**Product**
A radio-controlled, insect-class (3 lb) combat robot with a vertical spinning weapon.

**Who needs it and why**
- Individual drivers order one ready to fight. We build each to order, two a year.
- Drivers repair it on a pit table between matches, so damage must stay local.

**Fighting targets**
- Weapon: at least 100 J at unloaded speed on 14.8 V, reached within 3 s.
- Weapon reaches at least 25 mm ahead of everything else.
- Ground speed: at least 3.5 m/s.
- Pushes a disabled opponent of full class weight (friction 0.5).
- One broken wheel must not end the match.
- Should still drive when overturned.
- Survives its own full-energy hits and those of its class.

**Limits**
- Mass: 1,361 g at most, ready to fight (class limit).
- Carry case: 230 mm wide, 200 mm long, 100 mm high, with the weapon in any position.
- Supply: 14.8 V nominal, to suit drivers' chargers; 150 W average over a three-minute match.
- Indoor arena with a flat floor, dust and metal chips.

**Event rules**
- Weapon tip speed below 110 m/s, also on a full charge.
- Power cut and power light reachable or visible without opening the robot.
- Weapon can be locked for carrying and arming.
- All motors stop on loss of radio signal.

**Service**
- Battery change within 5 minutes, wheel change within 15, with hand tools.

**Price**
- €2,500 to the driver, with no tooling bill to spread over later orders.

**Our means**
- A small workshop with manual and CNC machine tools, welding, printers and an electronics bench. Local firms cast, mould, cut, grind, heat-treat, plate and make circuit boards.

---

## What the fight asks for

The class limit puts 13.4 N on the floor. Pushing a dead opponent takes 0.5 × 1.361 × 9.81 = 6.7 N. The match uses 150 W × 0.05 h = 7.5 Wh.

The worst load is our own weapon's hit. I estimate 16 to 34 kN at the rotor's bearings, still to be tested. That load should run through metal from rotor to frame; the plastic hull carries only what remains.

## Layout

The rotor stands at the nose between two metal uprights. Its motor sits behind it, wheels flank the hull, and the battery lies across the tail. Overall size is 204 mm over the side screws, 176 mm from blade tip to rear tyres, and 90 mm with the blade upright.

| Choice | Taken | Alternative | Why it loses |
|---|---|---|---|
| Wheels | Four driven | Two at the tail, skid at the nose | With the mass centre about 53 mm and the wheels 112 mm behind the skid, tyres carry 47%: about 6.3 N of grip at friction 1, below 6.7 N |
| Drive | One gearmotor a side, geared to both wheels | A gearmotor per wheel | Two more motors and controllers add 116 g and save about 27 g of pinions; the class limit is broken |
| Weapon drive | Belt from a motor behind | Motor inside the rotor | Hits would bend a 5 mm motor shaft; stress is (10/5)³ = 8 times that in a 10 mm shaft |
| Belt ratio | 1.25 | 1:1 | 123 m/s at the tip on a 16.8 V full charge |

Either wheel of a side stays driven if the other is lost.

## Rotor: energy under a speed cap

The 6 mm blade sweeps 82 mm about an axis 49 mm up, so it clears the floor by 8 mm. The front edge moves upward and throws the opponent.

The motor turns 1,700 × 14.8 = 25,160 rpm and the rotor 20,130 rpm. The blade weighs about 100 g at a 23 mm radius of gyration, or 5.3 × 10⁻⁵ kg m², and so holds about 118 J. At 4.3 m/s closing speed, two teeth give 4.3/(2 × 335) = 6.4 mm of bite.

Rated motor torque is 0.16 N m, or 0.20 N m at the rotor. With hub and motor bell the inertia is about 7 × 10⁻⁵ kg m². At constant torque and without drag, spin-up takes 7 × 10⁻⁵ × 2,108/0.20 = 0.7 s.

The belt runs on a smooth drum, which is the clutch. With 40 N in each span and friction of 0.3 it slips from about 0.6 N m, above the motor's 0.26 N m peak there. When a hit stops the blade, the motor's inertia therefore loads the belt only up to that slip.

## Carrying the hit

The hub runs on two needle cups on a fixed 10 mm shaft. Ground, case-hard shafting comes ready to size, so it needs only facing, chamfering and tapping; a stepped shaft would need hardening and grinding, which costs more.

The shaft ends bottom in 3.5 mm seats and hold the uprights 27 mm apart. After chamfers each seat bears on 10 × 2.9 = 29 mm². Half of 16 kN gives 276 MPa; half of 34 kN gives 586 MPa, above the yield of 7075. The cups together are rated at about 13.6 kN at rest. Shaft, seats and cups therefore have to be made stronger.

The motor bracket ties the uprights together. Rotor, motor and frame form one module that lifts out.

## Drive and grip

Each gearmotor turns 2,300 × 14.8/19 = 1,790 rpm. A 15-tooth pinion drives a 17-tooth gear on each 52 mm wheel, which gives 4.3 m/s. At tyre friction 1, slip needs 13.2 × 0.026/2 = 0.17 N m a side; the drive gives 0.31 N m rated and 0.65 peak.

The 140 mm track also resists the rotor's gyroscopic lift. Weight rights it with 13.2 × 0.07 = 0.92 N m. Rotor and motor bell together hold about 0.135 N m s, so a wheel lifts above roughly 7 rad/s of turning at full weapon speed, and the transmitter has to limit the turning rate.

## Pieces and processes for two robots a year

No injection mould pays at this volume. Sintered nylon makes the complicated hull without tooling, and the same walls in aluminium would weigh 2.7 times as much.

| Pieces | Material | Process and what it asks |
|---|---|---|
| Chassis, side walls, top plate, skids, crest caps, rotor guard | PA12 | Sintered; open bays let powder out, melted-in inserts give chassis and side walls their main threads |
| Drive rails, wheels | PA12 | Sintered; bush and bearing seats reamed |
| Base plate | Aluminium 7075-T6 | Laser-cut, flat |
| Front plates, rear panel | Titanium grade 2 | Laser-cut; one bend in the panel |
| Uprights, motor bracket | Aluminium 7075-T6 | Milled; cutter radii in the corners |
| Nut blocks, nut strips | Aluminium 6061-T6 | Milled; sawn and tapped |
| Blade | Wear steel 450 HB | Laser-cut, then bored and drilled |
| Clamp ring | Aluminium 7075-T6 | Laser-cut |
| Hub, motor pulley, pinions, bushes, spacers | Aluminium 7075-T6 | Turned; pulley grooves milled, pinions hobbed |
| Weapon shaft | Hardened shaft steel | Faced, chamfered, tapped in the soft core |
| Axles | 42CrMo4 | Turned, flats milled |
| Tyres | Natural rubber | Cured in a simple two-part mould |
| Power board | FR4 | Four heavy copper layers |
| Battery pads, cushions | Foam | Cut from sheet |

Motors, gearboxes, bearings, belt, battery, controllers, receiver, switch, fuse, connectors and screws are bought.

## Power and wires

The 14.8 V, 650 mAh pack holds 9.6 Wh. Bursts reach 40 A for the weapon plus 2 × 10 A for the drives, which sets the 60 A switch and fuse.

The screw switch lies under one deck vent and the lamp stands in the next. The switch cuts weapon, drives and radio. Most wires run in hull troughs closed by the deck, away from belt and motor cans; the weapon motor's own leads cross above it on a shelf of the rotor guard. None crosses a moving joint.

## Assembly and pit work

1. Screw the chassis to the base; fit rails, gearmotors, wheels, pinions and side walls.
2. Place the controllers and receiver.
3. Build the weapon on the bench. The belt goes on before the pulley and right upright; a jack screw sets its tension.
4. Lower the module in, then fit the front plates, board, wires and deck.
5. Fit the battery and rear panel.

The battery comes out behind three screws. A wheel drops out once its side wall and axle are off. A new belt or new needle cups take longer: the weapon module must come out and be partly opened.

## Check against the brief

- **Mass:** to be weighed; the estimate is 1,353 g, only 8 g under the limit.
- **Case:** met, 204 × 176 × 90 mm in 230 × 200 × 100 mm.
- **Weapon energy:** met by calculation, about 118 J against 100 J.
- **Spin-up:** to be tested; 0.7 s at constant torque without drag, but torque fades near full speed.
- **Weapon reach:** met, 30 mm beyond the uprights' noses, where 25 mm is asked.
- **Tip speed:** met, 98 m/s unloaded at 16.8 V, below 110 m/s.
- **Ground speed:** not shown under load; 4.3 m/s unloaded at 14.8 V, but only 3.5 m/s at the 12 V of a burst, before any drag. If a test run falls below 3.5 m/s, the gearbox needs less reduction than 19:1.
- **Push:** met by calculation at tyre friction 1, 13.2 N against 6.7 N; dust to be tested.
- **Lost wheel:** to be tested; the other wheel on that side stays driven.
- **Overturned driving:** in doubt, to be tested. It lies on the upright crests and rear tyres. With the mass centre some 30 mm up, bare aluminium crests would carry about 72% of the weight; at friction 0.4 they would drag with 3.8 N against 3.7 N of grip at tyre friction 1. Each crest therefore wears a screwed-on PA12 cap, 4 mm thick. The caps also move the support forward, which leaves the tyres a third of the weight: at friction 0.3 the drag is 2.6 N against 4.4 N of grip. The test has to show whether the caps slide that well on the arena's floor.
- **Surviving hits:** missed as it stands. Even the estimated 16 kN exceeds the needle cups' rating, and 34 kN would mark the shaft's seats and bend the shaft at about 17,000 × 9.2/98 = 1,600 MPa. No needle cup that fits the hub and stands the rotor's speed is rated for half of 34 kN, so the cups are replaced after every match with hard hits, and the test has to show that they last one. A thicker shaft with larger seats, and a wider hub for more cups, still within the cups' speed limit, have to be worked out for 34 kN; they may use up the 8 g left under the class limit, so weight must be saved elsewhere. The model that follows doesn't have these changes, which hold up its release. Opponents' hits on hull and wheels still have to be worked out too.
- **Supply and match time:** the pack holds enough for 150 W, 7.5 of 9.6 Wh at 14.8 V; that the robot draws no more on average has to be measured. The pack must be recharged after every match. A cell drained too far can catch fire on the charger, so the controllers' low-voltage cut-offs are switched on. The pack sags in bursts, so they are set below that sag, at a voltage that has to be found by test before release. The radio still drains a robot left on, so a pack with any cell under 3 V at rest is scrapped, not charged.
- **Power cut and light:** met, through the deck vents.
- **Weapon lock:** met; an M4 thumb screw passes the blade's waist into the left upright. The blade can rock but not turn.
- **Signal loss:** to be tested.
- **Dust and chips:** not shown. Deck vents, base slots and gears are open; a mesh for the slots and a coating for the power board have to be worked out.
- **Local damage:** wheels, side walls and front plates come off singly; changing the pressed-in needle cups at the pit table has yet to be tried.
- **Battery and wheel changes:** to be timed.
- **Price:** not costed; pieces, bought units and hours have to be added up against €2,500. The tyre mould is a tool that still has to be paid for: the first order must bear it, or the tyres be cut from sheet. Sintered hull parts, laser-cut armour, stock shafting and bought drives keep the price down.

design.py (build123d, millimetres) builds the pieces and their assembly, and ends with product, the parts list, where each made piece names the folder of its shop programs. Its other words: bodies: what moves as one, the first standing still; joins: how the copies of a body hold; joints: a tree, each at 0 in the pose drawn; holds_by: the pair that keeps a setting, or hand, or load; couples: gears, screws, belts and cables; rolls: how it runs on the floor; cables: drawn only; order: each copy with the way it comes from, and how far; show: about six seconds of the product at work; along: threaded on before the wire is fixed; in_place: wound, tied or threaded where it sits; yearly: how many are made in a year; spec: the ratings, loads, sizes and flows of such a product; drives: what moves each axis. Part 1 of 3:

FILE: design.py
"""A 3 lb combat robot: four geared wheels and a belt-driven vertical spinner. It faces -y; its own left is +x."""
from math import acos, atan2, cos, degrees, hypot, pi, radians, sin, sqrt, tan

from build123d import *


# ---- Hull
HALF_WIDTH = 100
LEAN, FRONT_Z = 4, 1  # the front leans back from its lower edge
CREASE_Y, CREASE_Z = 75, 50.2  # underside of the deck, where its slope changes
DECK_FALL, REAR_FALL, TAIL_FALL = 1.5, 7, 60
LIP_T, LIP_TOP = 2.5, 55  # up the front face
GAP = 0.2  # between printed pieces
BASE_Z, BASE_T = 3, 1.5
FLOOR_Z = BASE_Z + BASE_T
BASE_REAR, WING_Y = 128, (58.5, 85.5)  # the wings lie between the tyres, so that the wheels drop out
CHASSIS_X = 53
WALL = 3
TAIL_Y = 124  # inner face of the tail, which is 8 thick behind the battery
DIVIDER_Y, DIVIDER_T, LEAD_NOTCH = 97.5, 1.5, (-37, 11, 42)  # the notch's middle, width and floor
PANEL_LEDGE = 2.5
WALL_RELIEF, RELIEF_Y, RELIEF_Z = 1.2, (14, 49), 17.5  # where the rail doubles the wall, measured from the gearmotor's axis
CHASSIS_SCREWS = [(38, 5), (38, 94.5), (43, 123.5)]  # x, y on each side
BOSS_D, BOSS_H = 8, 8
AIR_SLOT, AIR_SLOT_X, AIR_SLOT_PITCH, AIR_SLOTS = (22, 4), 18, 7, 4  # under the weapon motor
CAN_SLOT_X = 42  # two more under each drive motor's can
SHIELD_T = 1.2  # of all that keeps wires from turning parts
TROUGH_X, TROUGH_Y, TROUGH_Z, APRON_Z = 35, (57, 85.2), 40.2, 26  # over the drive motors' cans
DUCT_Y, DUCT_Z, FENCE_X, FENCE_Y = 88.5, 37.2, -22, 48.5  # behind the weapon motor, and beside its pulley
LEAD_SLIT = 6  # passes a gearmotor's leads through the wall

# ---- Top plate
DECK_T, DECK_FRONT_Y, DECK_REAR_Y, DECK_BLEND = 2.5, 6.5, 98, 120
WINDOW_X, WINDOW_Y = (54, 90), (20, 46)
SLOT_X, SLOT_Y = 22.5, 57
VENTS = [[(12, 78), (48.5, 69.5), (63.5, 76), (26, 83)], [(8, 67), (42, 58), (57.5, 63.5), (20.5, 73)]]
DECK_SCREW_X, DECK_SCREW_Y = 95, (14, 45, 89)

# ---- Side walls
SIDE_T, SIDE_TOE_Z = 10, 1.5
SIDE_SKIN = 4
SIDE_TAIL = [(86.5, 4.5), (124.5, 31), (126, 41.5)]  # y, z
SIDE_POCKETS = [[(3.5, 5), (30.5, 6), (30.5, 18.5), (24.5, 22), (24.5, 30), (30.5, 33.5), (30.5, 48), (19.5, 48), (19, 42), (6, 42)],
                [(33.5, 6), (45, 6.5), (45, 17.5), (99, 17.5), (104.5, 22), (104.5, 30), (109, 33.5), (122, 33.5), (122.5, 39), (95, 44.5), (94, 39), (84, 40), (83.5, 46), (50.5, 47.5),
                 (50, 41.5), (40, 41.5), (39.5, 48), (33.5, 48), (33.5, 33.5), (39.5, 30), (39.5, 22), (33.5, 18.5)]]
SIDE_SCREW_Y, SIDE_SCREW_Z, SIDE_PITCH = 67, 9.5, 13.5
STRIP_T, STRIP_H, STRIP_L = 6, 10, 36

PLATE_X, PLATE_W, PLATE_H, PLATE_T = 22, 77, 53, 1.5
BOLT_X, BOLT_UP, BOLT_PITCH_X, BOLT_PITCH_UP = 39.5, 29, 12, 10  # middle and pitch of the six screws
LOCK_WASHER = (4.1, 7, 1.2)  # DIN 7980
BLOCK_W, BLOCK_H, BLOCK_T, BLOCK_TAP, BLOCK_HOLE = 28, 28, 8, 9.5, 7
PANEL_W, PANEL_T, PANEL_START, PANEL_LAND = 101, 1, 23, 24.5  # the land starts so far behind the crease
PANEL_R, PANEL_FLANGE, PANEL_HOLE = 5, 12.5, 5.5
PANEL_PITCH = 42.5

# ---- Uprights
BAY_X, UPRIGHT_T = 13.5, 8
UPRIGHT_X = BAY_X + UPRIGHT_T
UPRIGHT_NOSE, UPRIGHT_BACK, UPRIGHT_SOLE = -8, 46.5, 9.5
UPRIGHT_CREST = [(46.5, 52), (56.5, 73.5), (50, 79.5), (18, 80.5), (-4.5, 61.5)]  # y, z
BROW_R, CREST_R = 16, 3
HEEL_Y, HEEL_RAMP, HEEL_SCREW_Y, HEEL_R, UPRIGHT_TAP = 28, 2.5, (33, 42), 3.5, 8
UPRIGHT = [(UPRIGHT_NOSE, UPRIGHT_SOLE), (HEEL_Y - HEEL_RAMP, UPRIGHT_SOLE), (HEEL_Y, FLOOR_Z), (UPRIGHT_BACK, FLOOR_Z), *UPRIGHT_CREST]
POCKET, POCKET_R, POCKET_DEPTH = [(15, 23), (23, 13), (29, 17), (43.5, 17), (43.5, 39.5), (34, 39.5), (34, 51), (15, 51)], 3.5, 6
SKID_T, SKID_OVER, SKID_END, SKID_SCREW_Y = 5, 1.5, 24, (0, 15)
CAP_L, CAP_T, CAP_PITCH, CAP_ALONG = 24, 4, 14, 18.5  # on the crest's flat; its middle lies so far behind the brow's corner
GUARD_T, GUARD_BOSS, GUARD_TOP, GUARD_SCREW_Z = 1.5, 3, 49.5, 43
SHELF_X, SHELF_Z, SHELF_END = (9.5, 34.5), 47.4, 75.5
# Weapon lock: with the blade upright, a thumb screw DIN 464 M4x40 with a washer goes through the right upright, along the blade's waist and into the left upright.
# It stays in for carrying and arming, and is no part of the fighting robot
LOCK_R, LOCK_ANGLE, LOCK_TAP = 25.5, 32, 4.5

# ---- Rotor
ROTOR_Y, ROTOR_Z = 3, 49
BLADE_T, TIP_R, HEEL_RADIUS, TIP_ANGLE, TOOTH_ARC = 6, 41, 39.5, 18, 24
RAKE, RAKE_L, GULLET_R, BACK_R = 5, 14.5, 11, 80
BLADE_WAIST = [(23.5, -9.5), (-0.5, -25)]
SHAFT_D, SHAFT_SINK, SHAFT_TAP = 10, 3.3, 8  # ground shafting h6, which keeps its hard case from end to end
SEAT_D, SEAT_DEPTH = SHAFT_D + 0.02, 3.5  # bored F7 for that stock; the end screws draw the shaft onto the seats' floors, so that it spaces the uprights
END_WASHER_D, END_WASHER_T, END_RECESS_D = 12, 1, 13  # ISO 7093 M4
THRUST_D, THRUST_T, END_FLOAT = 18, 1, 0.4
NEEDLE_D, NEEDLE_W, NEEDLE_GRIP = 14, 12, 0.03  # HK1012 in an R6 seat; oiled at the hub's ends before each match, for up to 28000 rpm
HUB_L = 2 * (BAY_X - THRUST_T) - END_FLOAT
HUB_SEAT = (HUB_L - BLADE_T) / 2
SPIGOT_D, SPIGOT_PLAY, HUB_FLANGE_D, HUB_PCD, HUB_SCREWS, BLADE_HOLE = 18, 0.05, 36, 24, 6, 3.2
RING_D, RING_T = 32, 1.5

# ---- Weapon drive
BELT_PITCH, BELT_TEETH, BELT_W, BELT_BACK, BELT_TOOTH, CORD_OFFSET = 3, 78, 6, 1.2, 1.2, 0.38  # HTD 234-3M-6
GROOVE_W, GROOVE_DEPTH, TOOTH_W = 2, 1.3, 8  # HTD 3M
HUB_PITCHES, PULLEY_TEETH = 35, 28  # the hub has no teeth: at 40 N a span the belt slips on it from about 0.6 N m
HUB_LIP_D, HUB_LIP_T = 34, 1
BELT_X = -7.8  # middle of the belt
PULLEY_X, PULLEY_FLANGE_D, PULLEY_FLANGE_T, PULLEY_BOSS_D, PULLEY_L = -3.8, 30, 1, 13, 15
PULLEY_RECESS_D, PULLEY_RECESS = 19, 5
MOTOR_D, MOTOR_L, MOTOR_FOOT, MOTOR_SHAFT_D, MOTOR_SHAFT_L, MOTOR_Z = 35, 30, 5, 5, 19, 25  # 3530 outrunner
MOTOR_CROSS, MOTOR_TAP = (19, 25), 6
PULLEY_SCREW = PULLEY_L - 3
BRACKET_T, BRACKET_W, BRACKET_R = 3, 28, 3.5
LUG_X, LUG_H, LUG_END, LUG_Y, LUG_SLOT = 5, 8, 4.5, {1: (23, 37), -1: (37,)}, 4.2  # its screws in the left and the right upright
LUG_Z = MOTOR_Z + (BRACKET_W - LUG_H) / 2
TENSION, JACK_Y, JACK_T, JACK_L = 2, 48, 4.5, 8  # the bracket's travel, and the screw that pushes it back
FLAT = 0.5  # on the motor shafts
BELT_SPAN = BELT_PITCH * (BELT_TEETH - (HUB_PITCHES + PULLEY_TEETH) / 2)
BELT_STEP = BELT_PITCH * (HUB_PITCHES - PULLEY_TEETH) / pi
BELT_CENTRES = (BELT_SPAN + sqrt(BELT_SPAN**2 - 2 * BELT_STEP**2)) / 4
MOTOR_Y = ROTOR_Y + sqrt(BELT_CENTRES**2 - (ROTOR_Z - MOTOR_Z) ** 2)
BELT_TILT = degrees(atan2(MOTOR_Z - ROTOR_Z, MOTOR_Y - ROTOR_Y))
BELT_WRAP = degrees(acos(BELT_STEP / 2 / BELT_CENTRES))  # half the wrap on the motor's pulley
BRACKET_WEB = [(BAY_X, UPRIGHT_BACK + BRACKET_T), (0, UPRIGHT_BACK + BRACKET_T), (0, MOTOR_Y + BRACKET_W / 2), (-BRACKET_T, MOTOR_Y + BRACKET_W / 2)]  # x, y
BRACKET_ANGLE = [*BRACKET_WEB, (-BRACKET_T, UPRIGHT_BACK), (BAY_X, UPRIGHT_BACK)]
BRACKET_LUGS = [*BRACKET_WEB, (-BRACKET_T, JACK_Y + JACK_T), (-UPRIGHT_X, JACK_Y + JACK_T), (-UPRIGHT_X, JACK_Y), (-BAY_X, JACK_Y), (-BAY_X, LUG_Y[-1][0] - LUG_END),
                (-LUG_X, LUG_Y[-1][0] - LUG_END), (-LUG_X, UPRIGHT_BACK), (LUG_X, UPRIGHT_BACK), (LUG_X, LUG_Y[1][0] - LUG_END), (BAY_X, LUG_Y[1][0] - LUG_END)]

# ---- Wheels and drive
TYRE_D, TYRE_W, TYRE_X, FRONT_AXLE_Y = 52, 24, 58, 32
RIM_D, RIM_T, WHEEL_HUB_D, SPOKES, SPOKE_T, WEB_T = 45, 2, 15, 6, 2, 2
TYRE_KEYS, KEY_R = 12, 1
MODULE, PRESSURE_ANGLE, GEAR_TEETH, GEAR_W, GEAR_GAP = 2.5, 20, 17, 6, 0.5
GEAR_BACKLASH, GEAR_HOLE_D, GEAR_HOLE_R, GEAR_DISH_D, GEAR_DISH = 0.5, 8, 12, 30, 4
PINION_TEETH, PINION_BACKLASH, PINION_BOSS_D, PINION_L, PINION_RECESS_D, PINION_RECESS = 15, 0.1, 13, 12, 26, 3
PINION_HOLE_D, PINION_HOLE_R, PINION_HOLES = 5, 10, 8
PINION_SCREW = (GEAR_W + PINION_L) / 2
AXLE_Z = TYRE_D / 2
WHEEL_L = TYRE_W + GEAR_GAP + GEAR_W
GEAR_X = TYRE_X + TYRE_W + GEAR_GAP
MESH = MODULE * (GEAR_TEETH + PINION_TEETH) / 2
DRIVE_Y = FRONT_AXLE_Y + MESH
AXLE_Y = (FRONT_AXLE_Y, DRIVE_Y + MESH)
AXLE_D, BEARING_D, BEARING_W, INNER_RING_D, BEARING_GRIP = 5, 11, 5, 6.9, 0.08  # bearing 685 and its press fit in nylon
BEARING_SEAT = BEARING_W + GAP  # deeper than the bearing, so that the spacer takes the axle's pull
AXLE_L, AXLE_THREAD, AXLE_HEAD_D, AXLE_HEAD_L, AXLE_FLATS, AXLE_FLAT_L = 45, 10, 8, 6, 7, 3
AXLE_INSERT_X, AXLE_INSERT_L, AXLE_BOSS_D = 51.5, 8, 10.5  # a captive thread in the chassis
AXLE_CHAMFER, COLLAR_D, COLLAR_L = 0.5, 6.8, 0.5
BUSH_D, BUSH_FLANGE_D, BUSH_FLANGE_T, BUSH_PLAY = 7, 11, 1.5, 0.05
SPACER_BORE, SPACER_L = AXLE_D + GAP, WHEEL_L - 2 * BEARING_W
RAIL_T, RAIL_TOP = 4, 46
RAIL_L, RAIL_CORNER = 102, 14
BUSH_NOSE, BUSH_L = TYRE_X - CHASSIS_X - RAIL_T, TYRE_X - AXLE_INSERT_X
RAIL_POCKET_Y, RAIL_POCKET = 23, (18, 32, 4)
CRADLE_W, CRADLE_TOP, CRADLE_OPEN, CRADLE_FACE, CRADLE_SCREW_X, TYRE_ROOM = 24, 39.5, 13, 2, 68, 1.5
DECK_RELIEF, PINION_RELIEF = 1, 16  # room over the rear tyres and under the pinions
GEARBOX_D, GEARBOX_L, GEARBOX_PCD, GEARBOX_PILOT_D, GEARBOX_TAP = 22, 27, 17, 10, 5  # 22 mm planetary
DRIVE_MOTOR_D, DRIVE_MOTOR_L, DRIVE_MOTOR_FOOT, OUTPUT_D, OUTPUT_L = 23, 17, 6, 6, 14.5  # 1806 outrunner
GEARBOX_X = TYRE_X + TYRE_W - CRADLE_FACE

# ---- Electrics
BATTERY, BATTERY_Y, PAD_T, STRAP_W, STRAP_T = (74, 18, 30), 110, 1.5, 12, 1  # a long, thin pack, which passes the rear panel's opening
BATTERY_X, STOP_T = BATTERY[0] / 2 + 0.5, 2  # its bay
BALANCE_PLUG, BALANCE_AT, BALANCE_LEAD = (4.1, 13.2, 7.5), (2, 6), (1, 7, 15)  # JST XH, folded against the pack's end
CUSHION, CUSHION_AT = (28, 24, TAIL_Y - BATTERY_Y - BATTERY[1] / 2), (22, 19)
WEAPON_ESC, WEAPON_ESC_AT, PHASE_SOCKET_AT, FEED_SOCKET_AT = (17, 31, 7), (30.5, 29.5), (-4.4, 5.5), (4.4, -7.5)
DRIVE_ESC, DRIVE_ESC_AT = (5.2, 12, 23), (47.4, 91.4)  # stands against the wall with its plug on top
RECEIVER, RECEIVER_AT, CHANNEL_Y = (10, 35, 14), (44.5, 37.5), (6, 9, 12)
AERIAL_Y, AERIAL_L = -14.5, 31
BOARD, BOARD_AT, BOARD_Z, BOARD_R, BOARD_LEDGE = (26, 41, 1.6), (-36.5, 35.5), 24, 1.5, 1.2
BOARD_HOLES, BOARD_NOTCH = [(-9, -16.5), (-9, 16.5)], (6.5, 12)  # the notch passes the axle's boss
WIRE_HOLE, WIRE_PADS = 3, {"switch": (9.5, -5.5), "battery": (8.5, 13.5), "weapon +": (3, 13.5), "weapon -": (-2.5, 13.5)}
LAMP_HOLE, LAMP_PADS = 0.8, {1: (9, 18.3), -1: (11.2, 18.3)}
SWITCH, SWITCH_AT, SWITCH_EAR, SWITCH_TAB, SWITCH_HOLES = (13, 10, 7), (-30, 78, 41.5), (20, 2), (-3.5, 3), [(3.5, -7.5), (3.5, 7.5)]  # right under a vent
SWITCH_SCREW, SWITCH_PILOT = (2.2, 6.5, 4.2, 1.8), 1.7
LAMP, LAMP_AT, LAMP_LEGS = (3, 5.2, 3.8, 1), (-26, 64.7, 46.5), (3, 0.5, 4)  # its dome stands in the next vent
FUSE, FUSE_AT, FUSE_PITCH = (13.7, 10, 16.3), (4.5, -14.5), 6  # low-profile JCASE
FUSE_TAB, TAB_PITCH, TAB_PIN, TAB_HOLE = (0.8, 6.3, 9), 5, 1.2, 1.6  # 6.3 mm blade terminal
# Plugs: width, depth, height of the socket, depth of its mouth, height of the plug's grip, pin pitch, diameter of a pin for a board
XT60, XT30, MR60, MR30 = (15.6, 8.1, 16, 7, 8, 7.2, 0), (10.2, 5.2, 10, 5, 5, 5, 2.5), (20, 8.1, 14, 7, 7, 6.2, 0), (12, 5.2, 7, 5, 5, 3.5, 0)
SERVO_PLUG, SERVO_MOUTH, SHROUD, PLUG_GRIP = (7.6, 2.4, 14), 6, 0.7, 0.03
OUTLETS = {"left": (0.5, -3.5), "right": (-6.5, 7)}  # XT30
BATTERY_Z = FLOOR_Z + PAD_T
BATTERY_TOP = BATTERY_Z + BATTERY[2] + PAD_T  # with a pad under it, and one between it and its connector

# ---- Fasteners
CLEAR = {2: 2.4, 3: 3.4, 4: 4.5}
PITCH = {2: 0.4, 3: 0.5, 4: 0.7, 5: 0.8}
CAP_HEAD, BUTTON_HEAD, SUNK_HEAD = {2: (3.8, 2), 3: (5.5, 3), 4: (7, 4)}, {3: (5.7, 1.65), 4: (7.6, 2.2)}, {3: 6.72, 4: 8.96}
KEY = {2: 1.5, 3: 2, 4: 2.5}
INSERT_L = 6
LEAD_IN = 0.3

SIDES = (1, -1)
ON = (Align.CENTER, Align.CENTER, Align.MIN)
UNDER = (Align.CENTER, Align.CENTER, Align.MAX)


# ---- Datums
def sloped(y, z, fall):
    """A plane through y, z that falls toward the rear; its own y runs along the slope."""
    return Plane((0, y, z), (1, 0, 0), (0, sin(radians(fall)), cos(radians(fall))))


def on(plane, along, out=0):
    """The y and z of a point on a sloped plane."""
    p = plane.from_local_coords((0, along, out))
    return p.Y, p.Z


def deck(y, up=0):
    """The plane of the deck's underside at y, or one that much above it."""
    fall = DECK_FALL if y <= CREASE_Y else REAR_FALL
    return sloped(y, CREASE_Z - (y - CREASE_Y) * tan(radians(fall)) + up / cos(radians(fall)), fall)


def under_deck(y, up=0):
    return on(deck(y, up), 0)


def front(z, back=0):
    """The y and z of the front face at height z, or of a face that far behind it."""
    return (z - FRONT_Z) * tan(radians(LEAN)) + back / cos(radians(LEAN)), z


def across(x, y=0, z=0, way=1):
    """A plane square to the axles that looks along way * x; its own x points to the rear."""
    return Plane((x, y, z), (0, 1, 0), (way, 0, 0))


def polar(r, angle):
    return r * cos(radians(angle)), r * sin(radians(angle))


FRONT = sloped(0, FRONT_Z, LEAN - 90)
CREST = sloped(*UPRIGHT_CREST[3], degrees(atan2(UPRIGHT_CREST[3][1] - UPRIGHT_CREST[2][1], UPRIGHT_CREST[2][0] - UPRIGHT_CREST[3][0])))
PANEL = sloped(*on(deck(DECK_REAR_Y, DECK_T), PANEL_START - (DECK_REAR_Y - CREASE_Y)), REAR_FALL)
TAIL = sloped(*on(sloped(*on(PANEL, PANEL_LAND, -PANEL_R), TAIL_FALL), 0, PANEL_R), TAIL_FALL)
LIP = [under_deck(DECK_FRONT_Y - GAP), on(FRONT, LIP_TOP, -LIP_T), on(FRONT, LIP_TOP)]
BOLTS = [(i * BOLT_PITCH_X / 2, j * BOLT_PITCH_UP) for i in SIDES for j in (-1, 0, 1)]
BLOCK_SCREWS = [on(FRONT, BOLT_UP + j * BOLT_PITCH_UP / 2, -WALL - BLOCK_T / 2) for j in SIDES]
MOTOR_HOLES = [polar(MOTOR_CROSS[k % 2] / 2, 45 + 90 * k) for k in range(4)]
GEARBOX_HOLES = [polar(GEARBOX_PCD / 2, 45 + 90 * k) for k in range(4)]
HUB_HOLES = [polar(HUB_PCD / 2, 360 * k / HUB_SCREWS) for k in range(HUB_SCREWS)]
RIB_X = BAY_X + UPRIGHT_T / 2
STRIP_X = HALF_WIDTH - SIDE_T + STRIP_T / 2
SHAFT_L = 2 * (BAY_X + SEAT_DEPTH)
LOCK_AT = tuple(a + b for a, b in zip((ROTOR_Y, ROTOR_Z), polar(LOCK_R, LOCK_ANGLE)))
BASE_SCREWS = [(s * x, y) for s in SIDES for x, y in (*CHASSIS_SCREWS, (CRADLE_SCREW_X, DRIVE_Y), *((RIB_X, y) for y in HEEL_SCREW_Y), *((STRIP_X, SIDE_SCREW_Y + k * SIDE_PITCH / 2) for k in SIDES))]
BOARD_SCREWS = [(BOARD_AT[0] + x, BOARD_AT[1] + y) for x, y in BOARD_HOLES]


def pulley_d(teeth):
    return round(teeth * BELT_PITCH / pi - 2 * CORD_OFFSET, 2)


def drum_d():
    """The hub's smooth drum, on which the belt's teeth ride."""
    return pulley_d(HUB_PITCHES) - 2 * BELT_TOOTH


def corners(sketch, *points):
    """The sketch's corners that lie nearest these points."""
    return [min(sketch.vertices(), key=lambda v: hypot(v.X - x, v.Y - y)) for x, y in points]


def rims(part, d):
    """The part's circular edges of diameter d."""
    return [e for e in part.edges().filter_by(GeomType.CIRCLE) if abs(2 * e.radius - d) < 1e-4]


def gear_outline(teeth, backlash):
    """Involute spur teeth, one of them on +x."""
    pitch_r = MODULE * teeth / 2
    base_r, tip_r, root_r = pitch_r * cos(radians(PRESSURE_ANGLE)), pitch_r + MODULE, pitch_r - 1.25 * MODULE

    def half_tooth(r):
        involute = lambda a: tan(a) - a
        return degrees((pi * MODULE / 2 - backlash) / (2 * pitch_r) + involute(radians(PRESSURE_ANGLE)) - involute(acos(base_r / r)))

    radii = [base_r + (tip_r - base_r) * (k / 5) ** 1.5 for k in range(6)]
    step, foot = 360 / teeth, half_tooth(base_r)
    with BuildSketch() as outline:
        with BuildLine():
            for a in (k * step for k in range(teeth)):
                for way in SIDES:
                    Line(polar(root_r, a + way * foot), polar(base_r, a + way * foot))
                    Spline(*[polar(r, a + way * half_tooth(r)) for r in radii])
                ThreePointArc(polar(tip_r, a - half_tooth(tip_r)), polar(tip_r, a), polar(tip_r, a + half_tooth(tip_r)))
                ThreePointArc(polar(root_r, a + foot), polar(root_r, a + step / 2), polar(root_r, a + step - foot))
        make_face()
    return outline.sketch


def belt_grooves(teeth):
    """The round-bottomed grooves of an HTD 3M pulley."""
    with BuildSketch() as grooves:
        with PolarLocations(pulley_d(teeth) / 2 - GROOVE_DEPTH + GROOVE_W, teeth):
            SlotOverall(2 * GROOVE_W, GROOVE_W)
    return grooves.sketch


def tapped_hole(place, d, depth, run_on=3):
    """A blind thread, with the tap drill running on some pitches and ending in its point."""
    core, end = (d - PITCH[d]) / 2, depth + run_on * PITCH[d]
    with BuildPart() as hole:
        with BuildSketch(Plane.XZ):
            Polygon((0, 0), (0, -end - core / tan(radians(59))), (core, -end), (core, -depth), (d / 2, -depth), (d / 2, 0), align=None)
        revolve()
    return place * hole.part


# ---- Printed hull
def to_deck(y0, y1, z):
    """The side view of a wall that rises from z to the deck."""
    return (y0, z), (y1, z), under_deck(y1), *[under_deck(CREASE_Y)] * (y0 < CREASE_Y < y1), under_deck(y0)


def make_chassis():
    inner = CHASSIS_X - WALL
    tail_end = on(TAIL, PANEL_FLANGE)
    step, bay = DECK_REAR_Y + GAP, DIVIDER_Y + DIVIDER_T
    roof, fence = TROUGH_Z - SHIELD_T, FENCE_X - SHIELD_T
    with BuildPart() as chassis:
        with BuildSketch(Plane.YZ):
            Polygon(front(FLOOR_Z), (BASE_REAR, FLOOR_Z), (tail_end[0], FLOOR_Z + BOSS_H), tail_end, on(TAIL, 0), on(PANEL, PANEL_LAND),
                    under_deck(step, DECK_T), under_deck(step), under_deck(CREASE_Y), *LIP, align=None)
        extrude(amount=CHASSIS_X)
        with BuildSketch(Plane.YZ):  # the bays, open above and below
            Polygon(front(0, WALL), (BASE_REAR - WALL, 0), (BASE_REAR - WALL, FLOOR_Z), (tail_end[0] - WALL, FLOOR_Z + BOSS_H), (tail_end[0] - WALL, tail_end[1]),
                    on(PANEL, PANEL_LAND - WALL / 2, -WALL), on(PANEL, PANEL_LAND - WALL / 2, 20), front(70, WALL), align=None)
        extrude(amount=inner, mode=Mode.SUBTRACT)
        Box(2 * (UPRIGHT_X + GAP), 2 * UPRIGHT_BACK, 200, mode=Mode.SUBTRACT)
        with BuildSketch(Plane.YZ):  # the battery's armour, and the divider that carries the edges of deck and rear panel
            Polygon((TAIL_Y, FLOOR_Z), (BASE_REAR, FLOOR_Z), (tail_end[0], FLOOR_Z + BOSS_H), tail_end, on(TAIL, 0), (TAIL_Y, on(TAIL, 0)[1]), align=None)
        extrude(amount=BATTERY_X + STOP_T)
        with BuildSketch(Plane.YZ):
            Polygon((DIVIDER_Y, FLOOR_Z), (bay, FLOOR_Z), under_deck(bay, DECK_T), under_deck(step, DECK_T), under_deck(step), under_deck(DIVIDER_Y), align=None)
        extrude(amount=inner)
        with Locations((BATTERY_X, bay, FLOOR_Z)):  # stops the battery's end
            Box(STOP_T, TAIL_Y - bay, BOSS_H - 1, align=Align.MIN)
        with Locations(PANEL * Pos(inner, step - DECK_REAR_Y + 1)):  # carries the rear panel's side
            Box(PANEL_LEDGE, PANEL_LAND - 2, WALL, align=(Align.MAX, Align.MIN, Align.MAX))
        with BuildSketch(Plane.YZ.offset(TROUGH_X)):  # hood over the drive motor's can, and floor of the wires' trough
            with Locations((TROUGH_Y[0], APRON_Z)):
                Rectangle(TROUGH_Y[1] - TROUGH_Y[0], TROUGH_Z - APRON_Z, align=Align.MIN)
            with Locations((TROUGH_Y[0] + SHIELD_T, APRON_Z)):
                Rectangle(TROUGH_Y[1] - TROUGH_Y[0] - SHIELD_T, roof - APRON_Z, align=Align.MIN, mode=Mode.SUBTRACT)
        extrude(amount=inner - TROUGH_X)
        with Locations(*[(x, y, FLOOR_Z) for x, y in CHASSIS_SCREWS]):
            Cylinder(BOSS_D / 2, BOSS_H, align=ON)
        with Locations(*[(x, y, FLOOR_Z) for x, y in CHASSIS_SCREWS]):
            Cylinder(2, BOSS_H - 1, align=ON, mode=Mode.SUBTRACT)
        with Locations(*[TAIL * Pos(x, PANEL_HOLE) for x in (0, PANEL_PITCH)]):
            Cylinder(4.5, INSERT_L + 1, align=UNDER)
            Cylinder(2.5, INSERT_L + 1, align=UNDER, mode=Mode.SUBTRACT)
        with Locations(*[across(AXLE_INSERT_X, y, AXLE_Z) for y in AXLE_Y]):
            Cylinder(AXLE_BOSS_D / 2, AXLE_INSERT_L, align=UNDER)
            Cylinder((AXLE_D + 1) / 2, AXLE_INSERT_L, align=UNDER, mode=Mode.SUBTRACT)
            Cylinder(BUSH_D / 2 + GAP, WALL, align=ON, mode=Mode.SUBTRACT)
        with BuildSketch(across(CHASSIS_X, DRIVE_Y, AXLE_Z)):  # the gearmotor slides in with its leads standing up in the slit
            Circle(DRIVE_MOTOR_D / 2 + 0.5)
            Rectangle(LEAD_SLIT, CREASE_Z, align=(Align.CENTER, Align.MIN))
        extrude(amount=-DRIVE_MOTOR_FOOT, mode=Mode.SUBTRACT)
        with BuildSketch(across(CHASSIS_X, DRIVE_Y, AXLE_Z)):
            with GridLocations(sum(RELIEF_Y), 0, 2, 1):
                RectangleRounded(RELIEF_Y[1] - RELIEF_Y[0], 2 * RELIEF_Z, RAIL_CORNER)
            with GridLocations(2 * MESH, 0, 2, 1):
                Circle(AXLE_BOSS_D, mode=Mode.SUBTRACT)
        extrude(amount=-WALL_RELIEF, mode=Mode.SUBTRACT)
        with BuildSketch(FRONT):
            with Locations(*[(BOLT_X + x, BOLT_UP + y) for x, y in BOLTS]):
                Circle(CLEAR[4] / 2)
        extrude(amount=-WALL, mode=Mode.SUBTRACT)
        split(bisect_by=Plane.YZ)
        mirror(about=Plane.YZ)

        # The wires run in two troughs and a cross duct, which the deck closes; these wall them off from bell, belt and cans
        for x, z in ((TROUGH_X, APRON_Z), (fence, BOARD_Z - WALL)):
            with BuildSketch(Plane.YZ.offset(x)):
                Polygon(*to_deck(FENCE_Y, DUCT_Y + SHIELD_T, roof), align=None)
                with Locations((FENCE_Y, z)):
                    Rectangle(TROUGH_Y[0] + SHIELD_T - FENCE_Y, roof - z, align=Align.MIN)
            extrude(amount=SHIELD_T)
        with BuildSketch(Plane.YZ.offset(fence)):
            Polygon(*to_deck(DUCT_Y, DUCT_Y + SHIELD_T, DUCT_Z), align=None)
            with Locations((DUCT_Y, DUCT_Z)):
                Rectangle(DIVIDER_Y - DUCT_Y, SHIELD_T, align=(Align.MIN, Align.MAX))
        extrude(amount=TROUGH_X + SHIELD_T - fence)
        with Locations((LEAD_NOTCH[0], DIVIDER_Y, LEAD_NOTCH[2])):
            Box(LEAD_NOTCH[1], 2 * WALL, CREASE_Z, align=ON, mode=Mode.SUBTRACT)

        # On the right, the trough widens to a shelf for switch and lamp, and the power board lies ahead of it
        with Locations((fence, TROUGH_Y[0], TROUGH_Z)):
            Box(fence + TROUGH_X + SHIELD_T + GAP, DUCT_Y - TROUGH_Y[0], SHIELD_T, align=(Align.MAX, Align.MIN, Align.MAX))
            Box(fence + inner, SHIELD_T, TROUGH_Z - BOARD_Z + WALL, align=(Align.MAX, Align.MIN, Align.MAX))
        with Locations(SWITCH_AT):
            Box(SWITCH[0] - 2 * GAP, SWITCH_EAR[0], SWITCH_AT[2] - roof, align=UNDER)
            with Locations(*SWITCH_HOLES):
                Cylinder(SWITCH_SCREW[0] + 0.5, SWITCH_SCREW[1], align=UNDER)
                Cylinder(SWITCH_PILOT / 2, SWITCH_SCREW[1], align=UNDER, mode=Mode.SUBTRACT)
        with Locations(Pos(LAMP_AT) * Pos(0, 0, LAMP[3])):
            Cylinder(LAMP[2] / 2 + SHIELD_T, LAMP_AT[2] + LAMP[3] - roof, align=UNDER)
            Cylinder((LAMP[2] + GAP) / 2, LAMP[3], align=UNDER, mode=Mode.SUBTRACT)
            with Locations((0, LAMP_LEGS[1] * 2)):
                Box(LAMP_LEGS[0] + GAP, LAMP[2] + 1, LAMP_AT[2] + LAMP[3] - TROUGH_Z, align=(Align.CENTER, Align.MAX, Align.MAX), mode=Mode.SUBTRACT)
        with Locations((-inner, TROUGH_Y[0], BOARD_Z)):
            Box(fence + inner, TROUGH_Y[0] - BOARD_AT[1] - BOARD[1] / 2 + BOARD_LEDGE, WALL, align=(Align.MIN, Align.MAX, Align.MAX))
        with BuildSketch(Plane.XZ.offset(BOARD[1] / 2 - BOARD_AT[1] - BOARD_LEDGE)):
            Polygon((-inner, BOARD_Z), (fence - GAP, BOARD_Z), (fence - GAP, BOARD_Z - WALL), (-inner, BOARD_Z - BOSS_H), align=None)
        extrude(amount=2 * BOARD_LEDGE)
        with Locations(*[(x, y, BOARD_Z) for x, y in BOARD_SCREWS]):
            Cylinder(BOSS_D / 2 - GAP, BOSS_H, align=UNDER)
            Box(inner + BOARD_SCREWS[0][0], BOSS_D - 2 * GAP, BOSS_H, align=(Align.MAX, Align.CENTER, Align.MAX))
            Cylinder(2, BOSS_H - 1, align=UNDER, mode=Mode.SUBTRACT)
    return chassis.part


def side_wall(side):
    inner = HALF_WIDTH - SIDE_T
    with BuildPart() as wall:
        with BuildSketch(Plane.YZ.offset(inner)):
            Polygon(front(SIDE_TOE_Z), *SIDE_TAIL, under_deck(DECK_REAR_Y), under_deck(CREASE_Y), *LIP, align=None)
        extrude(amount=SIDE_T)
        with BuildSketch(Plane.YZ.offset(inner)) as pockets:
            for outline in SIDE_POCKETS:
                Polygon(*outline, align=None)
            fillet(pockets.vertices(), 2)
        extrude(amount=SIDE_T - SIDE_SKIN, mode=Mode.SUBTRACT)
        with BuildSketch(Plane.YZ.offset(inner)):  # seat of the nut strip
            with Locations((SIDE_SCREW_Y, 0)):
                Rectangle(STRIP_L + 8 * GAP, 2 * (FLOOR_Z + STRIP_H + GAP))
        extrude(amount=STRIP_T, mode=Mode.SUBTRACT)
        with Locations(*[across(inner, y, AXLE_Z, -1) for y in AXLE_Y]):  # sockets for the axles' heads
            CounterSinkHole(AXLE_HEAD_D / 2 + GAP, AXLE_HEAD_D / 2 + 2 * LEAD_IN, STRIP_T, 90)
        with BuildSketch(across(inner, AXLE_Y[1], AXLE_Z)):  # the rear one is open below
            Rectangle(AXLE_HEAD_D, AXLE_HEAD_D + 2 * GAP, -55, align=(Align.MIN, Align.CENTER))
        extrude(amount=STRIP_T, mode=Mode.SUBTRACT)
        with Locations(*[across(HALF_WIDTH, SIDE_SCREW_Y + k * SIDE_PITCH, SIDE_SCREW_Z) for k in (-1, 0, 1)]):
            Hole(CLEAR[4] / 2)
        with Locations(*[deck(y) * Pos(DECK_SCREW_X, 0) for y in DECK_SCREW_Y]):
            Hole(2.5, INSERT_L + 1)
        if side < 0:
            mirror(about=Plane.YZ, mode=Mode.REPLACE)
    return wall.part


def make_left_side_wall():
    return side_wall(1)


def make_right_side_wall():
    return side_wall(-1)


def make_top_plate():
    stations = (DECK_FRONT_Y, CREASE_Y, DECK_REAR_Y)
    with BuildPart() as plate:
        with BuildSketch(Plane.YZ) as section:
            Polygon(*[under_deck(y) for y in stations], *[under_deck(y, DECK_T) for y in stations[::-1]], align=None)
            fillet(corners(section, under_deck(CREASE_Y, DECK_T)), DECK_BLEND)
        extrude(amount=HALF_WIDTH, both=True)
        with BuildSketch():
            Rectangle(2 * SLOT_X, 2 * SLOT_Y)
            with Locations((WINDOW_X[0], WINDOW_Y[0])):
                Rectangle(WINDOW_X[1] - WINDOW_X[0], WINDOW_Y[1] - WINDOW_Y[0], align=Align.MIN)
            for outline in VENTS:
                Polygon(*outline, align=None)
            mirror(about=Plane.YZ)
        extrude(amount=100, mode=Mode.SUBTRACT)
        with Locations(*[across(s * (TYRE_X - 1), AXLE_Y[1], AXLE_Z, s) for s in SIDES]):
            Cylinder(TYRE_D / 2 + DECK_RELIEF, WHEEL_L + 2, align=ON, mode=Mode.SUBTRACT)
        with Locations(*[deck(y) * Pos(s * DECK_SCREW_X, 0) for y in DECK_SCREW_Y for s in SIDES]):
            Hole(CLEAR[4] / 2)
        with Locations((BOARD_AT[0] + FUSE_AT[0], BOARD_AT[1] + FUSE_AT[1], BOARD_Z + BOARD[2] + FUSE[2] + 0.5)):  # keeps the fuse on its tabs
            Cylinder(2.5, under_deck(BOARD_AT[1] + FUSE_AT[1], DECK_T / 2)[1] - BOARD_Z - BOARD[2] - FUSE[2], align=ON)
    return plate.part


def make_drive_rail():
    """Origin: on the gearmotor's axis at the chassis wall; x outward."""
    low, reach = FLOOR_Z - AXLE_Z, TYRE_X + TYRE_W - CHASSIS_X
    with BuildPart() as rail:
        with BuildSketch(Plane.YZ) as plate:
            with Locations((0, low)):
                Rectangle(RAIL_L, RAIL_TOP - FLOOR_Z, align=(Align.CENTER, Align.MIN))
            chamfer(plate.vertices().group_by(Axis.Y)[0], RAIL_CORNER)
            with Locations(*[(s * RAIL_POCKET_Y, -1) for s in SIDES]):
                RectangleRounded(*RAIL_POCKET, mode=Mode.SUBTRACT)
        extrude(amount=RAIL_T)
        with BuildSketch(Plane.YZ):  # cradle between the tyres
            with Locations((0, low)):
                Rectangle(CRADLE_W, CRADLE_TOP - FLOOR_Z, align=(Align.CENTER, Align.MIN))
            with Locations(*[(s * MESH, 0) for s in SIDES]):
                Circle(TYRE_D / 2 + TYRE_ROOM, mode=Mode.SUBTRACT)
        extrude(amount=reach)
        with BuildSketch(Plane.YZ.offset(RAIL_T)):
            Rectangle(2 * CRADLE_W, CRADLE_OPEN)
            with Locations(*[(s * CRADLE_W / 2, low) for s in SIDES]):
                Rectangle(CRADLE_W - BOSS_D - 2, 2 * BOSS_H)
        extrude(amount=reach - RAIL_T - CRADLE_FACE, mode=Mode.SUBTRACT)
        with Locations(*[across(RAIL_T, s * MESH) for s in SIDES]):  # seats of the axles' bushes
            CounterBoreHole((BUSH_D + BUSH_PLAY) / 2, BUSH_FLANGE_D / 2 + GAP, BUSH_FLANGE_T)
        with Locations(across(0, way=-1)):
            CounterSinkHole(GEARBOX_D / 2 + GAP, GEARBOX_D / 2 + GAP + LEAD_IN, reach - CRADLE_FACE, 90)
            Hole(GEARBOX_PILOT_D / 2 + GAP)
            with Locations(*GEARBOX_HOLES):
                Hole(CLEAR[2] / 2)
        with Locations((CRADLE_SCREW_X - CHASSIS_X, 0, low)):
            Hole(2, BOSS_H - 1)
    return rail.part


def make_skid():
    """Origin: on its top, under the middle of the upright."""
    nose = UPRIGHT_NOSE + 0.5
    with BuildPart() as skid:
        with BuildSketch():
            with Locations((0, nose)):
                Rectangle(UPRIGHT_T, SKID_END - nose, align=(Align.CENTER, Align.MIN))
                Rectangle(UPRIGHT_T + 2 * SKID_OVER, -nose - PLATE_T - GAP, align=(Align.CENTER, Align.MIN))
        extrude(amount=-SKID_T)
        chamfer(skid.edges().filter_by(Axis.X).group_by(Axis.Y)[0], 1)
        with Locations(*[Pos(0, y, -SKID_T) * Rot(180, 0, 0) for y in SKID_SCREW_Y]):
            CounterBoreHole(CLEAR[3] / 2, 3.05, 2)
    return skid.part


def make_crest_cap():
    """The overturned robot slides on it. Origin: the middle of its underside; y along the crest"""
    with BuildPart() as cap:
        Box(UPRIGHT_T, CAP_L, CAP_T, align=ON)
        chamfer(cap.edges().filter_by(Axis.X).group_by(Axis.Z)[-1], 1)
        with Locations(*[(0, s * CAP_PITCH / 2, CAP_T) for s in SIDES]):
            CounterBoreHole(CLEAR[3] / 2, 3.05, 2)
    return cap.part


def make_rotor_guard():
    """On the left upright's back edge: closes the weapon bay round the bracket, and keeps the wires off the motor's bell"""
    length = SHELF_END - UPRIGHT_BACK
    with BuildPart() as guard:
        with BuildSketch():
            Polygon((-BAY_X + GAP, FLOOR_Z), (SHELF_X[1], FLOOR_Z), (SHELF_X[1], SHELF_Z), (UPRIGHT_X, SHELF_Z), (UPRIGHT_X, GUARD_TOP), (-BRACKET_T, GUARD_TOP),
                    (-BRACKET_T, MOTOR_Z), (-BAY_X + GAP, MOTOR_Z), align=None)
            with Locations((BAY_X + 2 * GAP, MOTOR_Z)):
                Rectangle(2 * UPRIGHT_X, BRACKET_W + 4 * GAP, align=(Align.MAX, Align.CENTER), mode=Mode.SUBTRACT)
        extrude(amount=-GUARD_T)
        with Locations((RIB_X, GUARD_SCREW_Z)):
            Cylinder(BUTTON_HEAD[3][0] / 2 + GAP, GUARD_BOSS, align=UNDER)
            Hole(CLEAR[3] / 2)
        with Locations((UPRIGHT_X + GAP / 2, MOTOR_Z - GAP)):  # lies along the upright, against turning
            Box(SHIELD_T, BRACKET_W - 2, SHIELD_T, align=(Align.MIN, Align.CENTER, Align.MIN))
        with Locations((SHELF_X[0], SHELF_Z)):  # carries the phase wires over the bell
            Box(SHELF_X[1] - SHELF_X[0], SHIELD_T, length, align=(Align.MIN, Align.MAX, Align.MAX))
        with Locations((SHELF_X[0], SHELF_Z, -length)):
            Box(SHELF_X[1] - SHELF_X[0], GUARD_TOP - SHELF_Z, SHIELD_T, align=Align.MIN)
    return guard.part


# ---- Sheet metal
def make_base_plate():
    edge, wing, toe = CHASSIS_X + RAIL_T, STRIP_X + STRIP_T / 2, front(FLOOR_Z)[0]
    with BuildPart() as base:
        with BuildSketch() as outline:
            Polygon((0, UPRIGHT_BACK), (BAY_X, UPRIGHT_BACK), (BAY_X, HEEL_Y), (PLATE_X, HEEL_Y), (PLATE_X, toe), (CHASSIS_X, toe), (CHASSIS_X, WING_Y[0] - RAIL_T), (edge, WING_Y[0]),
                    (GEAR_X, WING_Y[0]), (GEAR_X + 2, WING_Y[0] - 2), (wing, WING_Y[0] - 2), (wing, WING_Y[1]), (edge, WING_Y[1]), (CHASSIS_X, WING_Y[1] + RAIL_T),
                    (CHASSIS_X, BASE_REAR), (0, BASE_REAR), align=None)
            mirror(about=Plane.YZ)
            fillet(outline.vertices(), 1)
            with Locations(*BASE_SCREWS):
                Circle(CLEAR[3] / 2, mode=Mode.SUBTRACT)
            with Locations(*[(s * (GEAR_X + GEAR_W / 2), DRIVE_Y) for s in SIDES]):
                RectangleRounded(GEAR_W + 2, PINION_RELIEF, 1.5, mode=Mode.SUBTRACT)
            with Locations((AIR_SLOT_X, MOTOR_Y)):
                with GridLocations(AIR_SLOT_PITCH, 0, AIR_SLOTS, 1):
                    SlotOverall(*AIR_SLOT, rotation=90, mode=Mode.SUBTRACT)
            with Locations(*[(s * CAN_SLOT_X, DRIVE_Y) for s in SIDES]):
                with GridLocations(AIR_SLOT_PITCH, 0, 2, 1):
                    SlotOverall(*AIR_SLOT, rotation=90, mode=Mode.SUBTRACT)
            with Locations(*[(0, BATTERY_Y + s * (BATTERY[1] + STRAP_T) / 2) for s in SIDES]):
                SlotCenterToCenter(STRAP_W, 2 * STRAP_T, mode=Mode.SUBTRACT)
        extrude(amount=BASE_T)
    return base.part


def make_front_plate():
    """Origin: the middle of its six holes, on its back; x outward."""
    with BuildPart() as plate:
        with BuildSketch() as outline:
            with Locations((PLATE_X - BOLT_X, -BOLT_UP)):
                RectangleRounded(PLATE_W, PLATE_H, 1, align=Align.MIN)
            with Locations(*BOLTS):
                Circle(CLEAR[4] / 2, mode=Mode.SUBTRACT)
        extrude(amount=PLATE_T)
    return plate.part


def make_rear_panel():
    """Origin: the middle of its front edge, on its underside."""
    bend = TAIL_FALL - REAR_FALL
    flange = sloped(*on(sloped(PANEL_LAND, -PANEL_R, bend), 0, PANEL_R), bend)
    with BuildPart() as panel:
        with BuildSketch(Plane.YZ):
            with BuildLine():
                Polyline((PANEL_LAND, 0), (0, 0), (0, PANEL_T), (PANEL_LAND, PANEL_T))
                Polyline(on(flange, 0), on(flange, PANEL_FLANGE), on(flange, PANEL_FLANGE, PANEL_T), on(flange, 0, PANEL_T))
                for r in (PANEL_R, PANEL_R + PANEL_T):
                    CenterArc((PANEL_LAND, -PANEL_R), r, 90, -bend)
            make_face()
        extrude(amount=PANEL_W / 2, both=True)
        with Locations(*[flange * Pos(k * PANEL_PITCH, PANEL_HOLE) for k in (-1, 0, 1)]):
            Hole(CLEAR[4] / 2, 2 * PANEL_T)
    return panel.part


# ---- Machined frame
def upright(side):
    """Lies on its inner face; its own x is the robot's y. The right one is the mirror image, but for the lock's hole and the fixings of guard and bracket."""
    with BuildPart() as plate:
        with BuildSketch() as outline:
            Polygon(*UPRIGHT, align=None)
            fillet(corners(outline, UPRIGHT[1], UPRIGHT_CREST[0]), HEEL_R)
            fillet(corners(outline, *UPRIGHT_CREST[1:3]), CREST_R)
            fillet(corners(outline, UPRIGHT_CREST[3]), BROW_R)
        extrude(amount=UPRIGHT_T)
        with BuildSketch(Plane.XY.offset(UPRIGHT_T)) as pocket:
            Polygon(*POCKET, align=None)
            fillet(pocket.vertices(), POCKET_R)
        extrude(amount=-POCKET_DEPTH, mode=Mode.SUBTRACT)
        with BuildSketch():  # the motor bracket slides in these to tension the belt
            with Locations(*[(y, LUG_Z) for y in LUG_Y[side]]):
                SlotCenterToCenter(TENSION, LUG_SLOT)
        extrude(amount=UPRIGHT_T, mode=Mode.SUBTRACT)
        with Locations((ROTOR_Y, ROTOR_Z, UPRIGHT_T)):
            CounterBoreHole(CLEAR[4] / 2, END_RECESS_D / 2, SHAFT_SINK)
        with Locations(Pos(ROTOR_Y, ROTOR_Z) * Rot(180, 0, 0)):
            CounterSinkHole(SEAT_D / 2, SEAT_D / 2 + LEAD_IN, SEAT_DEPTH, 90)
        with Locations(*[Pos(y, z) * Rot(180, 0, 0) for y, z in BLOCK_SCREWS]):
            CounterSinkHole(CLEAR[4] / 2, SUNK_HEAD[4] / 2, UPRIGHT_T, 90)
        for place in upright_taps(side):
            add(tapped_hole(place, 3, UPRIGHT_TAP), mode=Mode.SUBTRACT)
        if side > 0:  # the lock's thread
            add(tapped_hole(Plane(LOCK_AT, z_dir=(0, 0, -1)), 4, LOCK_TAP, 2), mode=Mode.SUBTRACT)
        else:
            with Locations(LOCK_AT):
                Hole(CLEAR[4] / 2)
            mirror(about=Plane.XZ, mode=Mode.REPLACE)
    return plate.part


def upright_taps(side):
    """The mouths of the M3 threads in an upright's edges, before it is mirrored."""
    soles = [(y, UPRIGHT_SOLE) for y in SKID_SCREW_Y] + [(y, FLOOR_Z) for y in HEEL_SCREW_Y]
    crest = [Plane((*on(CREST, CAP_ALONG + s * CAP_PITCH / 2), UPRIGHT_T / 2), z_dir=(CREST.z_dir.Y, CREST.z_dir.Z, 0)) for s in SIDES]
    return crest + [Plane((y, z, UPRIGHT_T / 2), z_dir=(0, -1, 0)) for y, z in soles] + [Plane((UPRIGHT_BACK, GUARD_SCREW_Z, UPRIGHT_T / 2), z_dir=(1, 0, 0))] * (side > 0)


def make_left_upright():
    return upright(1)


def make_right_upright():
    return upright(-1)

def make_motor_bracket():
    """Carries the motor and ties the uprights together; its right lug passes through the belt's loop. Origin: the robot's"""
    root = (0, UPRIGHT_BACK + BRACKET_T)
    with BuildPart() as bracket:
        with BuildSketch(Plane.XY.offset(MOTOR_Z - BRACKET_W / 2)) as angle:
            Polygon(*BRACKET_ANGLE, align=None)
            fillet(corners(angle, root), BRACKET_R)
        extrude(amount=BRACKET_W - LUG_H)
        with BuildSketch(Plane.XY.offset(LUG_Z - LUG_H / 2)) as lugs:
            Polygon(*BRACKET_LUGS, align=None)
            fillet(corners(lugs, root, (-BRACKET_T, JACK_Y + JACK_T), *[(s * LUG_X, UPRIGHT_BACK) for s in SIDES]), BRACKET_R)
            with Locations((-BAY_X, JACK_Y - BRACKET_R)):  # clears the upright's corner
                Circle(BRACKET_R, mode=Mode.SUBTRACT)
        extrude(amount=LUG_H)
        with Locations(across(-BRACKET_T, MOTOR_Y, MOTOR_Z, -1)):
            Hole(MOTOR_SHAFT_D)
            with Locations(*[(x, -y) for x, y in MOTOR_HOLES]):
                CounterSinkHole(CLEAR[3] / 2, SUNK_HEAD[3] / 2, BRACKET_T, 90)
        with Locations(*[across(0, y, LUG_Z) for y in LUG_Y[1]]):
            Hole(2)
        with Locations(Pos(-RIB_X, JACK_Y, LUG_Z) * Rot(90, 0, 0)):
            Hole(1.5, JACK_T)
    return bracket.part


def make_nut_block():
    """Origin: the middle of its six threads, on its front face"""
    with BuildPart() as block:
        with Locations((UPRIGHT_X - BOLT_X, 0)):
            Box(BLOCK_W, BLOCK_H, BLOCK_T, align=(Align.MIN, Align.CENTER, Align.MAX))
        chamfer(block.edges().filter_by(Axis.Z).group_by(Axis.X)[-1], 2)
        with Locations(*BOLTS):
            Hole(2)
        with GridLocations(0, BOLT_PITCH_UP, 1, 2):
            Hole(BLOCK_HOLE / 2)
        for s in SIDES:
            add(tapped_hole(across(UPRIGHT_X - BOLT_X, s * BOLT_PITCH_UP / 2, -BLOCK_T / 2, -1), 4, BLOCK_TAP), mode=Mode.SUBTRACT)
    return block.part


def make_nut_strip():
    with BuildPart() as strip:
        Box(STRIP_T, STRIP_L, STRIP_H, align=ON)
        with Locations(*[across(0, k * SIDE_PITCH, SIDE_SCREW_Z - FLOOR_Z) for k in (-1, 0, 1)]):
            Hole(2)
        with Locations(*[(0, s * SIDE_PITCH / 2) for s in SIDES]):
            Hole(1.5)
    return strip.part


# ---- Weapon
def make_blade():
    tip, heel = polar(TIP_R, TIP_ANGLE), polar(HEEL_RADIUS, TIP_ANGLE + TOOTH_ARC)
    gullet = tuple(a - b for a, b in zip(tip, polar(RAKE_L, TIP_ANGLE - RAKE)))
    turned = lambda p, s: (s * p[0], s * p[1])
    with BuildPart() as blade:
        with BuildSketch() as outline:
            with BuildLine():
                for s in SIDES:
                    RadiusArc(turned(heel, s), turned(tip, s), TIP_R)
                    Polyline(*[turned(p, s) for p in (tip, gullet, *BLADE_WAIST)])
                    RadiusArc(turned(BLADE_WAIST[-1], s), turned(heel, -s), -BACK_R)
            make_face()
            fillet(corners(outline, gullet, turned(gullet, -1)), GULLET_R)
        extrude(amount=BLADE_T)
        Hole(SPIGOT_D / 2)
        chamfer(min(rims(blade.part, SPIGOT_D), key=lambda e: e.arc_center.Z), 0.5)
        with Locations(*HUB_HOLES):
            Hole(BLADE_HOLE / 2)
    return blade.part


def make_hub():
    with BuildPart() as hub:
        Cylinder(drum_d() / 2, TOOTH_W, align=ON)
        Cylinder(HUB_LIP_D / 2, HUB_LIP_T, align=ON)
        with Locations((0, 0, TOOTH_W)):
            Cylinder(HUB_FLANGE_D / 2, HUB_SEAT - TOOTH_W, align=ON)
        Cylinder((SPIGOT_D - SPIGOT_PLAY) / 2, HUB_L, align=ON)
        Hole((NEEDLE_D - NEEDLE_GRIP) / 2)
        chamfer([*rims(hub.part, NEEDLE_D - NEEDLE_GRIP), max(rims(hub.part, SPIGOT_D - SPIGOT_PLAY), key=lambda e: e.arc_center.Z)], LEAD_IN)
        with Locations(*HUB_HOLES):
            Hole(1.5)
    return hub.part


def make_clamp_ring():
    with BuildPart() as ring:
        with BuildSketch():
            Circle(RING_D / 2)
            Circle(SPIGOT_D / 2 + GAP, mode=Mode.SUBTRACT)
            with Locations(*HUB_HOLES):
                Circle(CLEAR[3] / 2, mode=Mode.SUBTRACT)
        extrude(amount=RING_T)
    return ring.part


def make_weapon_shaft():
    with BuildPart() as shaft:
        Cylinder(SHAFT_D / 2, SHAFT_L)
        chamfer(rims(shaft.part, SHAFT_D), LEAD_IN)
        for s in SIDES:
            add(tapped_hole(Plane((0, 0, s * SHAFT_L / 2), z_dir=(0, 0, s)), 4, SHAFT_TAP), mode=Mode.SUBTRACT)
    return shaft.part


def make_motor_pulley():
    with BuildPart() as pulley:
        Cylinder(pulley_d(PULLEY_TEETH) / 2, TOOTH_W, align=ON)
        extrude(belt_grooves(PULLEY_TEETH), TOOTH_W, mode=Mode.SUBTRACT)
        with Locations((0, 0, TOOTH_W)):
            Cylinder(PULLEY_FLANGE_D / 2, PULLEY_FLANGE_T, align=ON)
        Cylinder(PULLEY_BOSS_D / 2, PULLEY_L, align=ON)
        Cylinder(PULLEY_RECESS_D / 2, PULLEY_RECESS, align=ON, mode=Mode.SUBTRACT)
        Hole(MOTOR_SHAFT_D / 2)
        chamfer(rims(pulley.part, MOTOR_SHAFT_D), LEAD_IN)
        with Locations(Pos(0, 0, PULLEY_SCREW) * Rot(90, 0, 0)):
            Cylinder(1.5, PULLEY_BOSS_D / 2, align=ON, mode=Mode.SUBTRACT)
    return pulley.part


# ---- Wheels
def make_wheel():
    gear_z = TYRE_W + GEAR_GAP
    with BuildPart() as wheel:
        Cylinder(RIM_D / 2, TYRE_W, align=ON)
        chamfer(wheel.edges().filter_by(GeomType.CIRCLE).group_by(Axis.Z)[0], 0.5)
        with Locations((0, 0, 0.5)):
            with PolarLocations(RIM_D / 2, TYRE_KEYS, 180 / TYRE_KEYS):  # key the tyre
                Cylinder(KEY_R, TYRE_W - 0.5, align=ON)
        Cylinder(MODULE * (GEAR_TEETH / 2 - 1.25) - GAP, gear_z, align=ON)
        extrude(Pos(0, 0, gear_z) * gear_outline(GEAR_TEETH, GEAR_BACKLASH), GEAR_W, dir=(0, 0, 1))
        with BuildSketch():  # hollow between the spokes
            Circle(RIM_D / 2 - RIM_T)
            Circle(WHEEL_HUB_D / 2, mode=Mode.SUBTRACT)
            with PolarLocations(RIM_D / 4, SPOKES):
                Rectangle(RIM_D / 2, SPOKE_T, mode=Mode.SUBTRACT)
        extrude(amount=gear_z - WEB_T, mode=Mode.SUBTRACT)
        with BuildSketch(Plane.XY.offset(WHEEL_L)):
            Circle(GEAR_DISH_D / 2)
            Circle(WHEEL_HUB_D / 2, mode=Mode.SUBTRACT)
        extrude(amount=-GEAR_DISH, mode=Mode.SUBTRACT)
        with PolarLocations(GEAR_HOLE_R, SPOKES, 180 / SPOKES):
            Hole(GEAR_HOLE_D / 2)
        Hole(BEARING_D / 2 - 0.8)
        with Locations(Pos(0, 0, WHEEL_L), Rot(180, 0, 0)):
            CounterSinkHole((BEARING_D - BEARING_GRIP) / 2, BEARING_D / 2 + LEAD_IN, BEARING_SEAT, 90)
    return wheel.part


def make_tyre():
    with BuildPart() as tyre:
        Cylinder(TYRE_D / 2, TYRE_W, align=ON)
        Hole(RIM_D / 2)
        with PolarLocations(RIM_D / 2, TYRE_KEYS, 180 / TYRE_KEYS):
            Hole(KEY_R)
    return tyre.part


def make_axle():
    """Origin: on the collar that meets the outer bearing"""
    with BuildPart() as axle:
        Cylinder(AXLE_D / 2, AXLE_L, align=UNDER)  # h7 in the bearings, M5 at the tip
        Cylinder(COLLAR_D / 2, AXLE_HEAD_L, align=ON)
        with Locations((0, 0, COLLAR_L)):
            Cylinder(AXLE_HEAD_D / 2, AXLE_HEAD_L - COLLAR_L, align=ON)
        ends = axle.edges().filter_by(GeomType.CIRCLE).group_by(Axis.Z)
        chamfer(ends[0] + ends[-1], AXLE_CHAMFER)
        with Locations(*[(0, s * (AXLE_FLATS + AXLE_HEAD_D) / 2, AXLE_HEAD_L) for s in SIDES]):  # spanner flats
            Box(AXLE_HEAD_D, AXLE_HEAD_D, AXLE_FLAT_L, align=UNDER, mode=Mode.SUBTRACT)
    return axle.part


def make_axle_bush():
    """Dowels the rail to the chassis and carries the axle's pull (1.5 N m) past their nylon from the inner ring to the insert"""
    with BuildPart() as bush:
        Cylinder(COLLAR_D / 2, BUSH_NOSE, align=ON)
        with Locations((0, 0, BUSH_NOSE)):
            Cylinder(BUSH_FLANGE_D / 2, BUSH_FLANGE_T, align=ON)
            Cylinder(BUSH_D / 2, BUSH_L - BUSH_NOSE, align=ON)
        chamfer(bush.edges().group_by(Axis.Z)[-1], LEAD_IN)
        Hole((AXLE_D + BUSH_PLAY) / 2)
    return bush.part


def make_bearing_spacer():
    with BuildPart() as spacer:
        Cylinder(COLLAR_D / 2, SPACER_L, align=ON)
        Hole(SPACER_BORE / 2)
    return spacer.part


def make_pinion():
    with BuildPart() as pinion:
        extrude(gear_outline(PINION_TEETH, PINION_BACKLASH), GEAR_W, dir=(0, 0, 1))
        Cylinder(PINION_BOSS_D / 2, PINION_L, align=ON)
        Hole(PINION_RECESS_D / 2, PINION_RECESS)  # clears the gearbox's screws
        with PolarLocations(PINION_HOLE_R, PINION_HOLES):
            Hole(PINION_HOLE_D / 2)
        Hole(OUTPUT_D / 2)
        chamfer(rims(pinion.part, OUTPUT_D), LEAD_IN)
        with Locations(Pos(0, 0, PINION_SCREW) * Rot(0, 90, 0)):
            Cylinder(1.5, PINION_BOSS_D / 2, align=ON, mode=Mode.SUBTRACT)
    return pinion.part


# ---- Electrics
def make_battery_pad():
    with BuildPart() as pad:
        with BuildSketch():
            RectangleRounded(BATTERY[0], BATTERY[1] - 1, 3)
        extrude(amount=PAD_T)
    return pad.part


def make_battery_cushion():
    with BuildPart() as cushion:
        with BuildSketch():
            RectangleRounded(*CUSHION[:2], 3)
        extrude(amount=CUSHION[2])
    return cushion.part
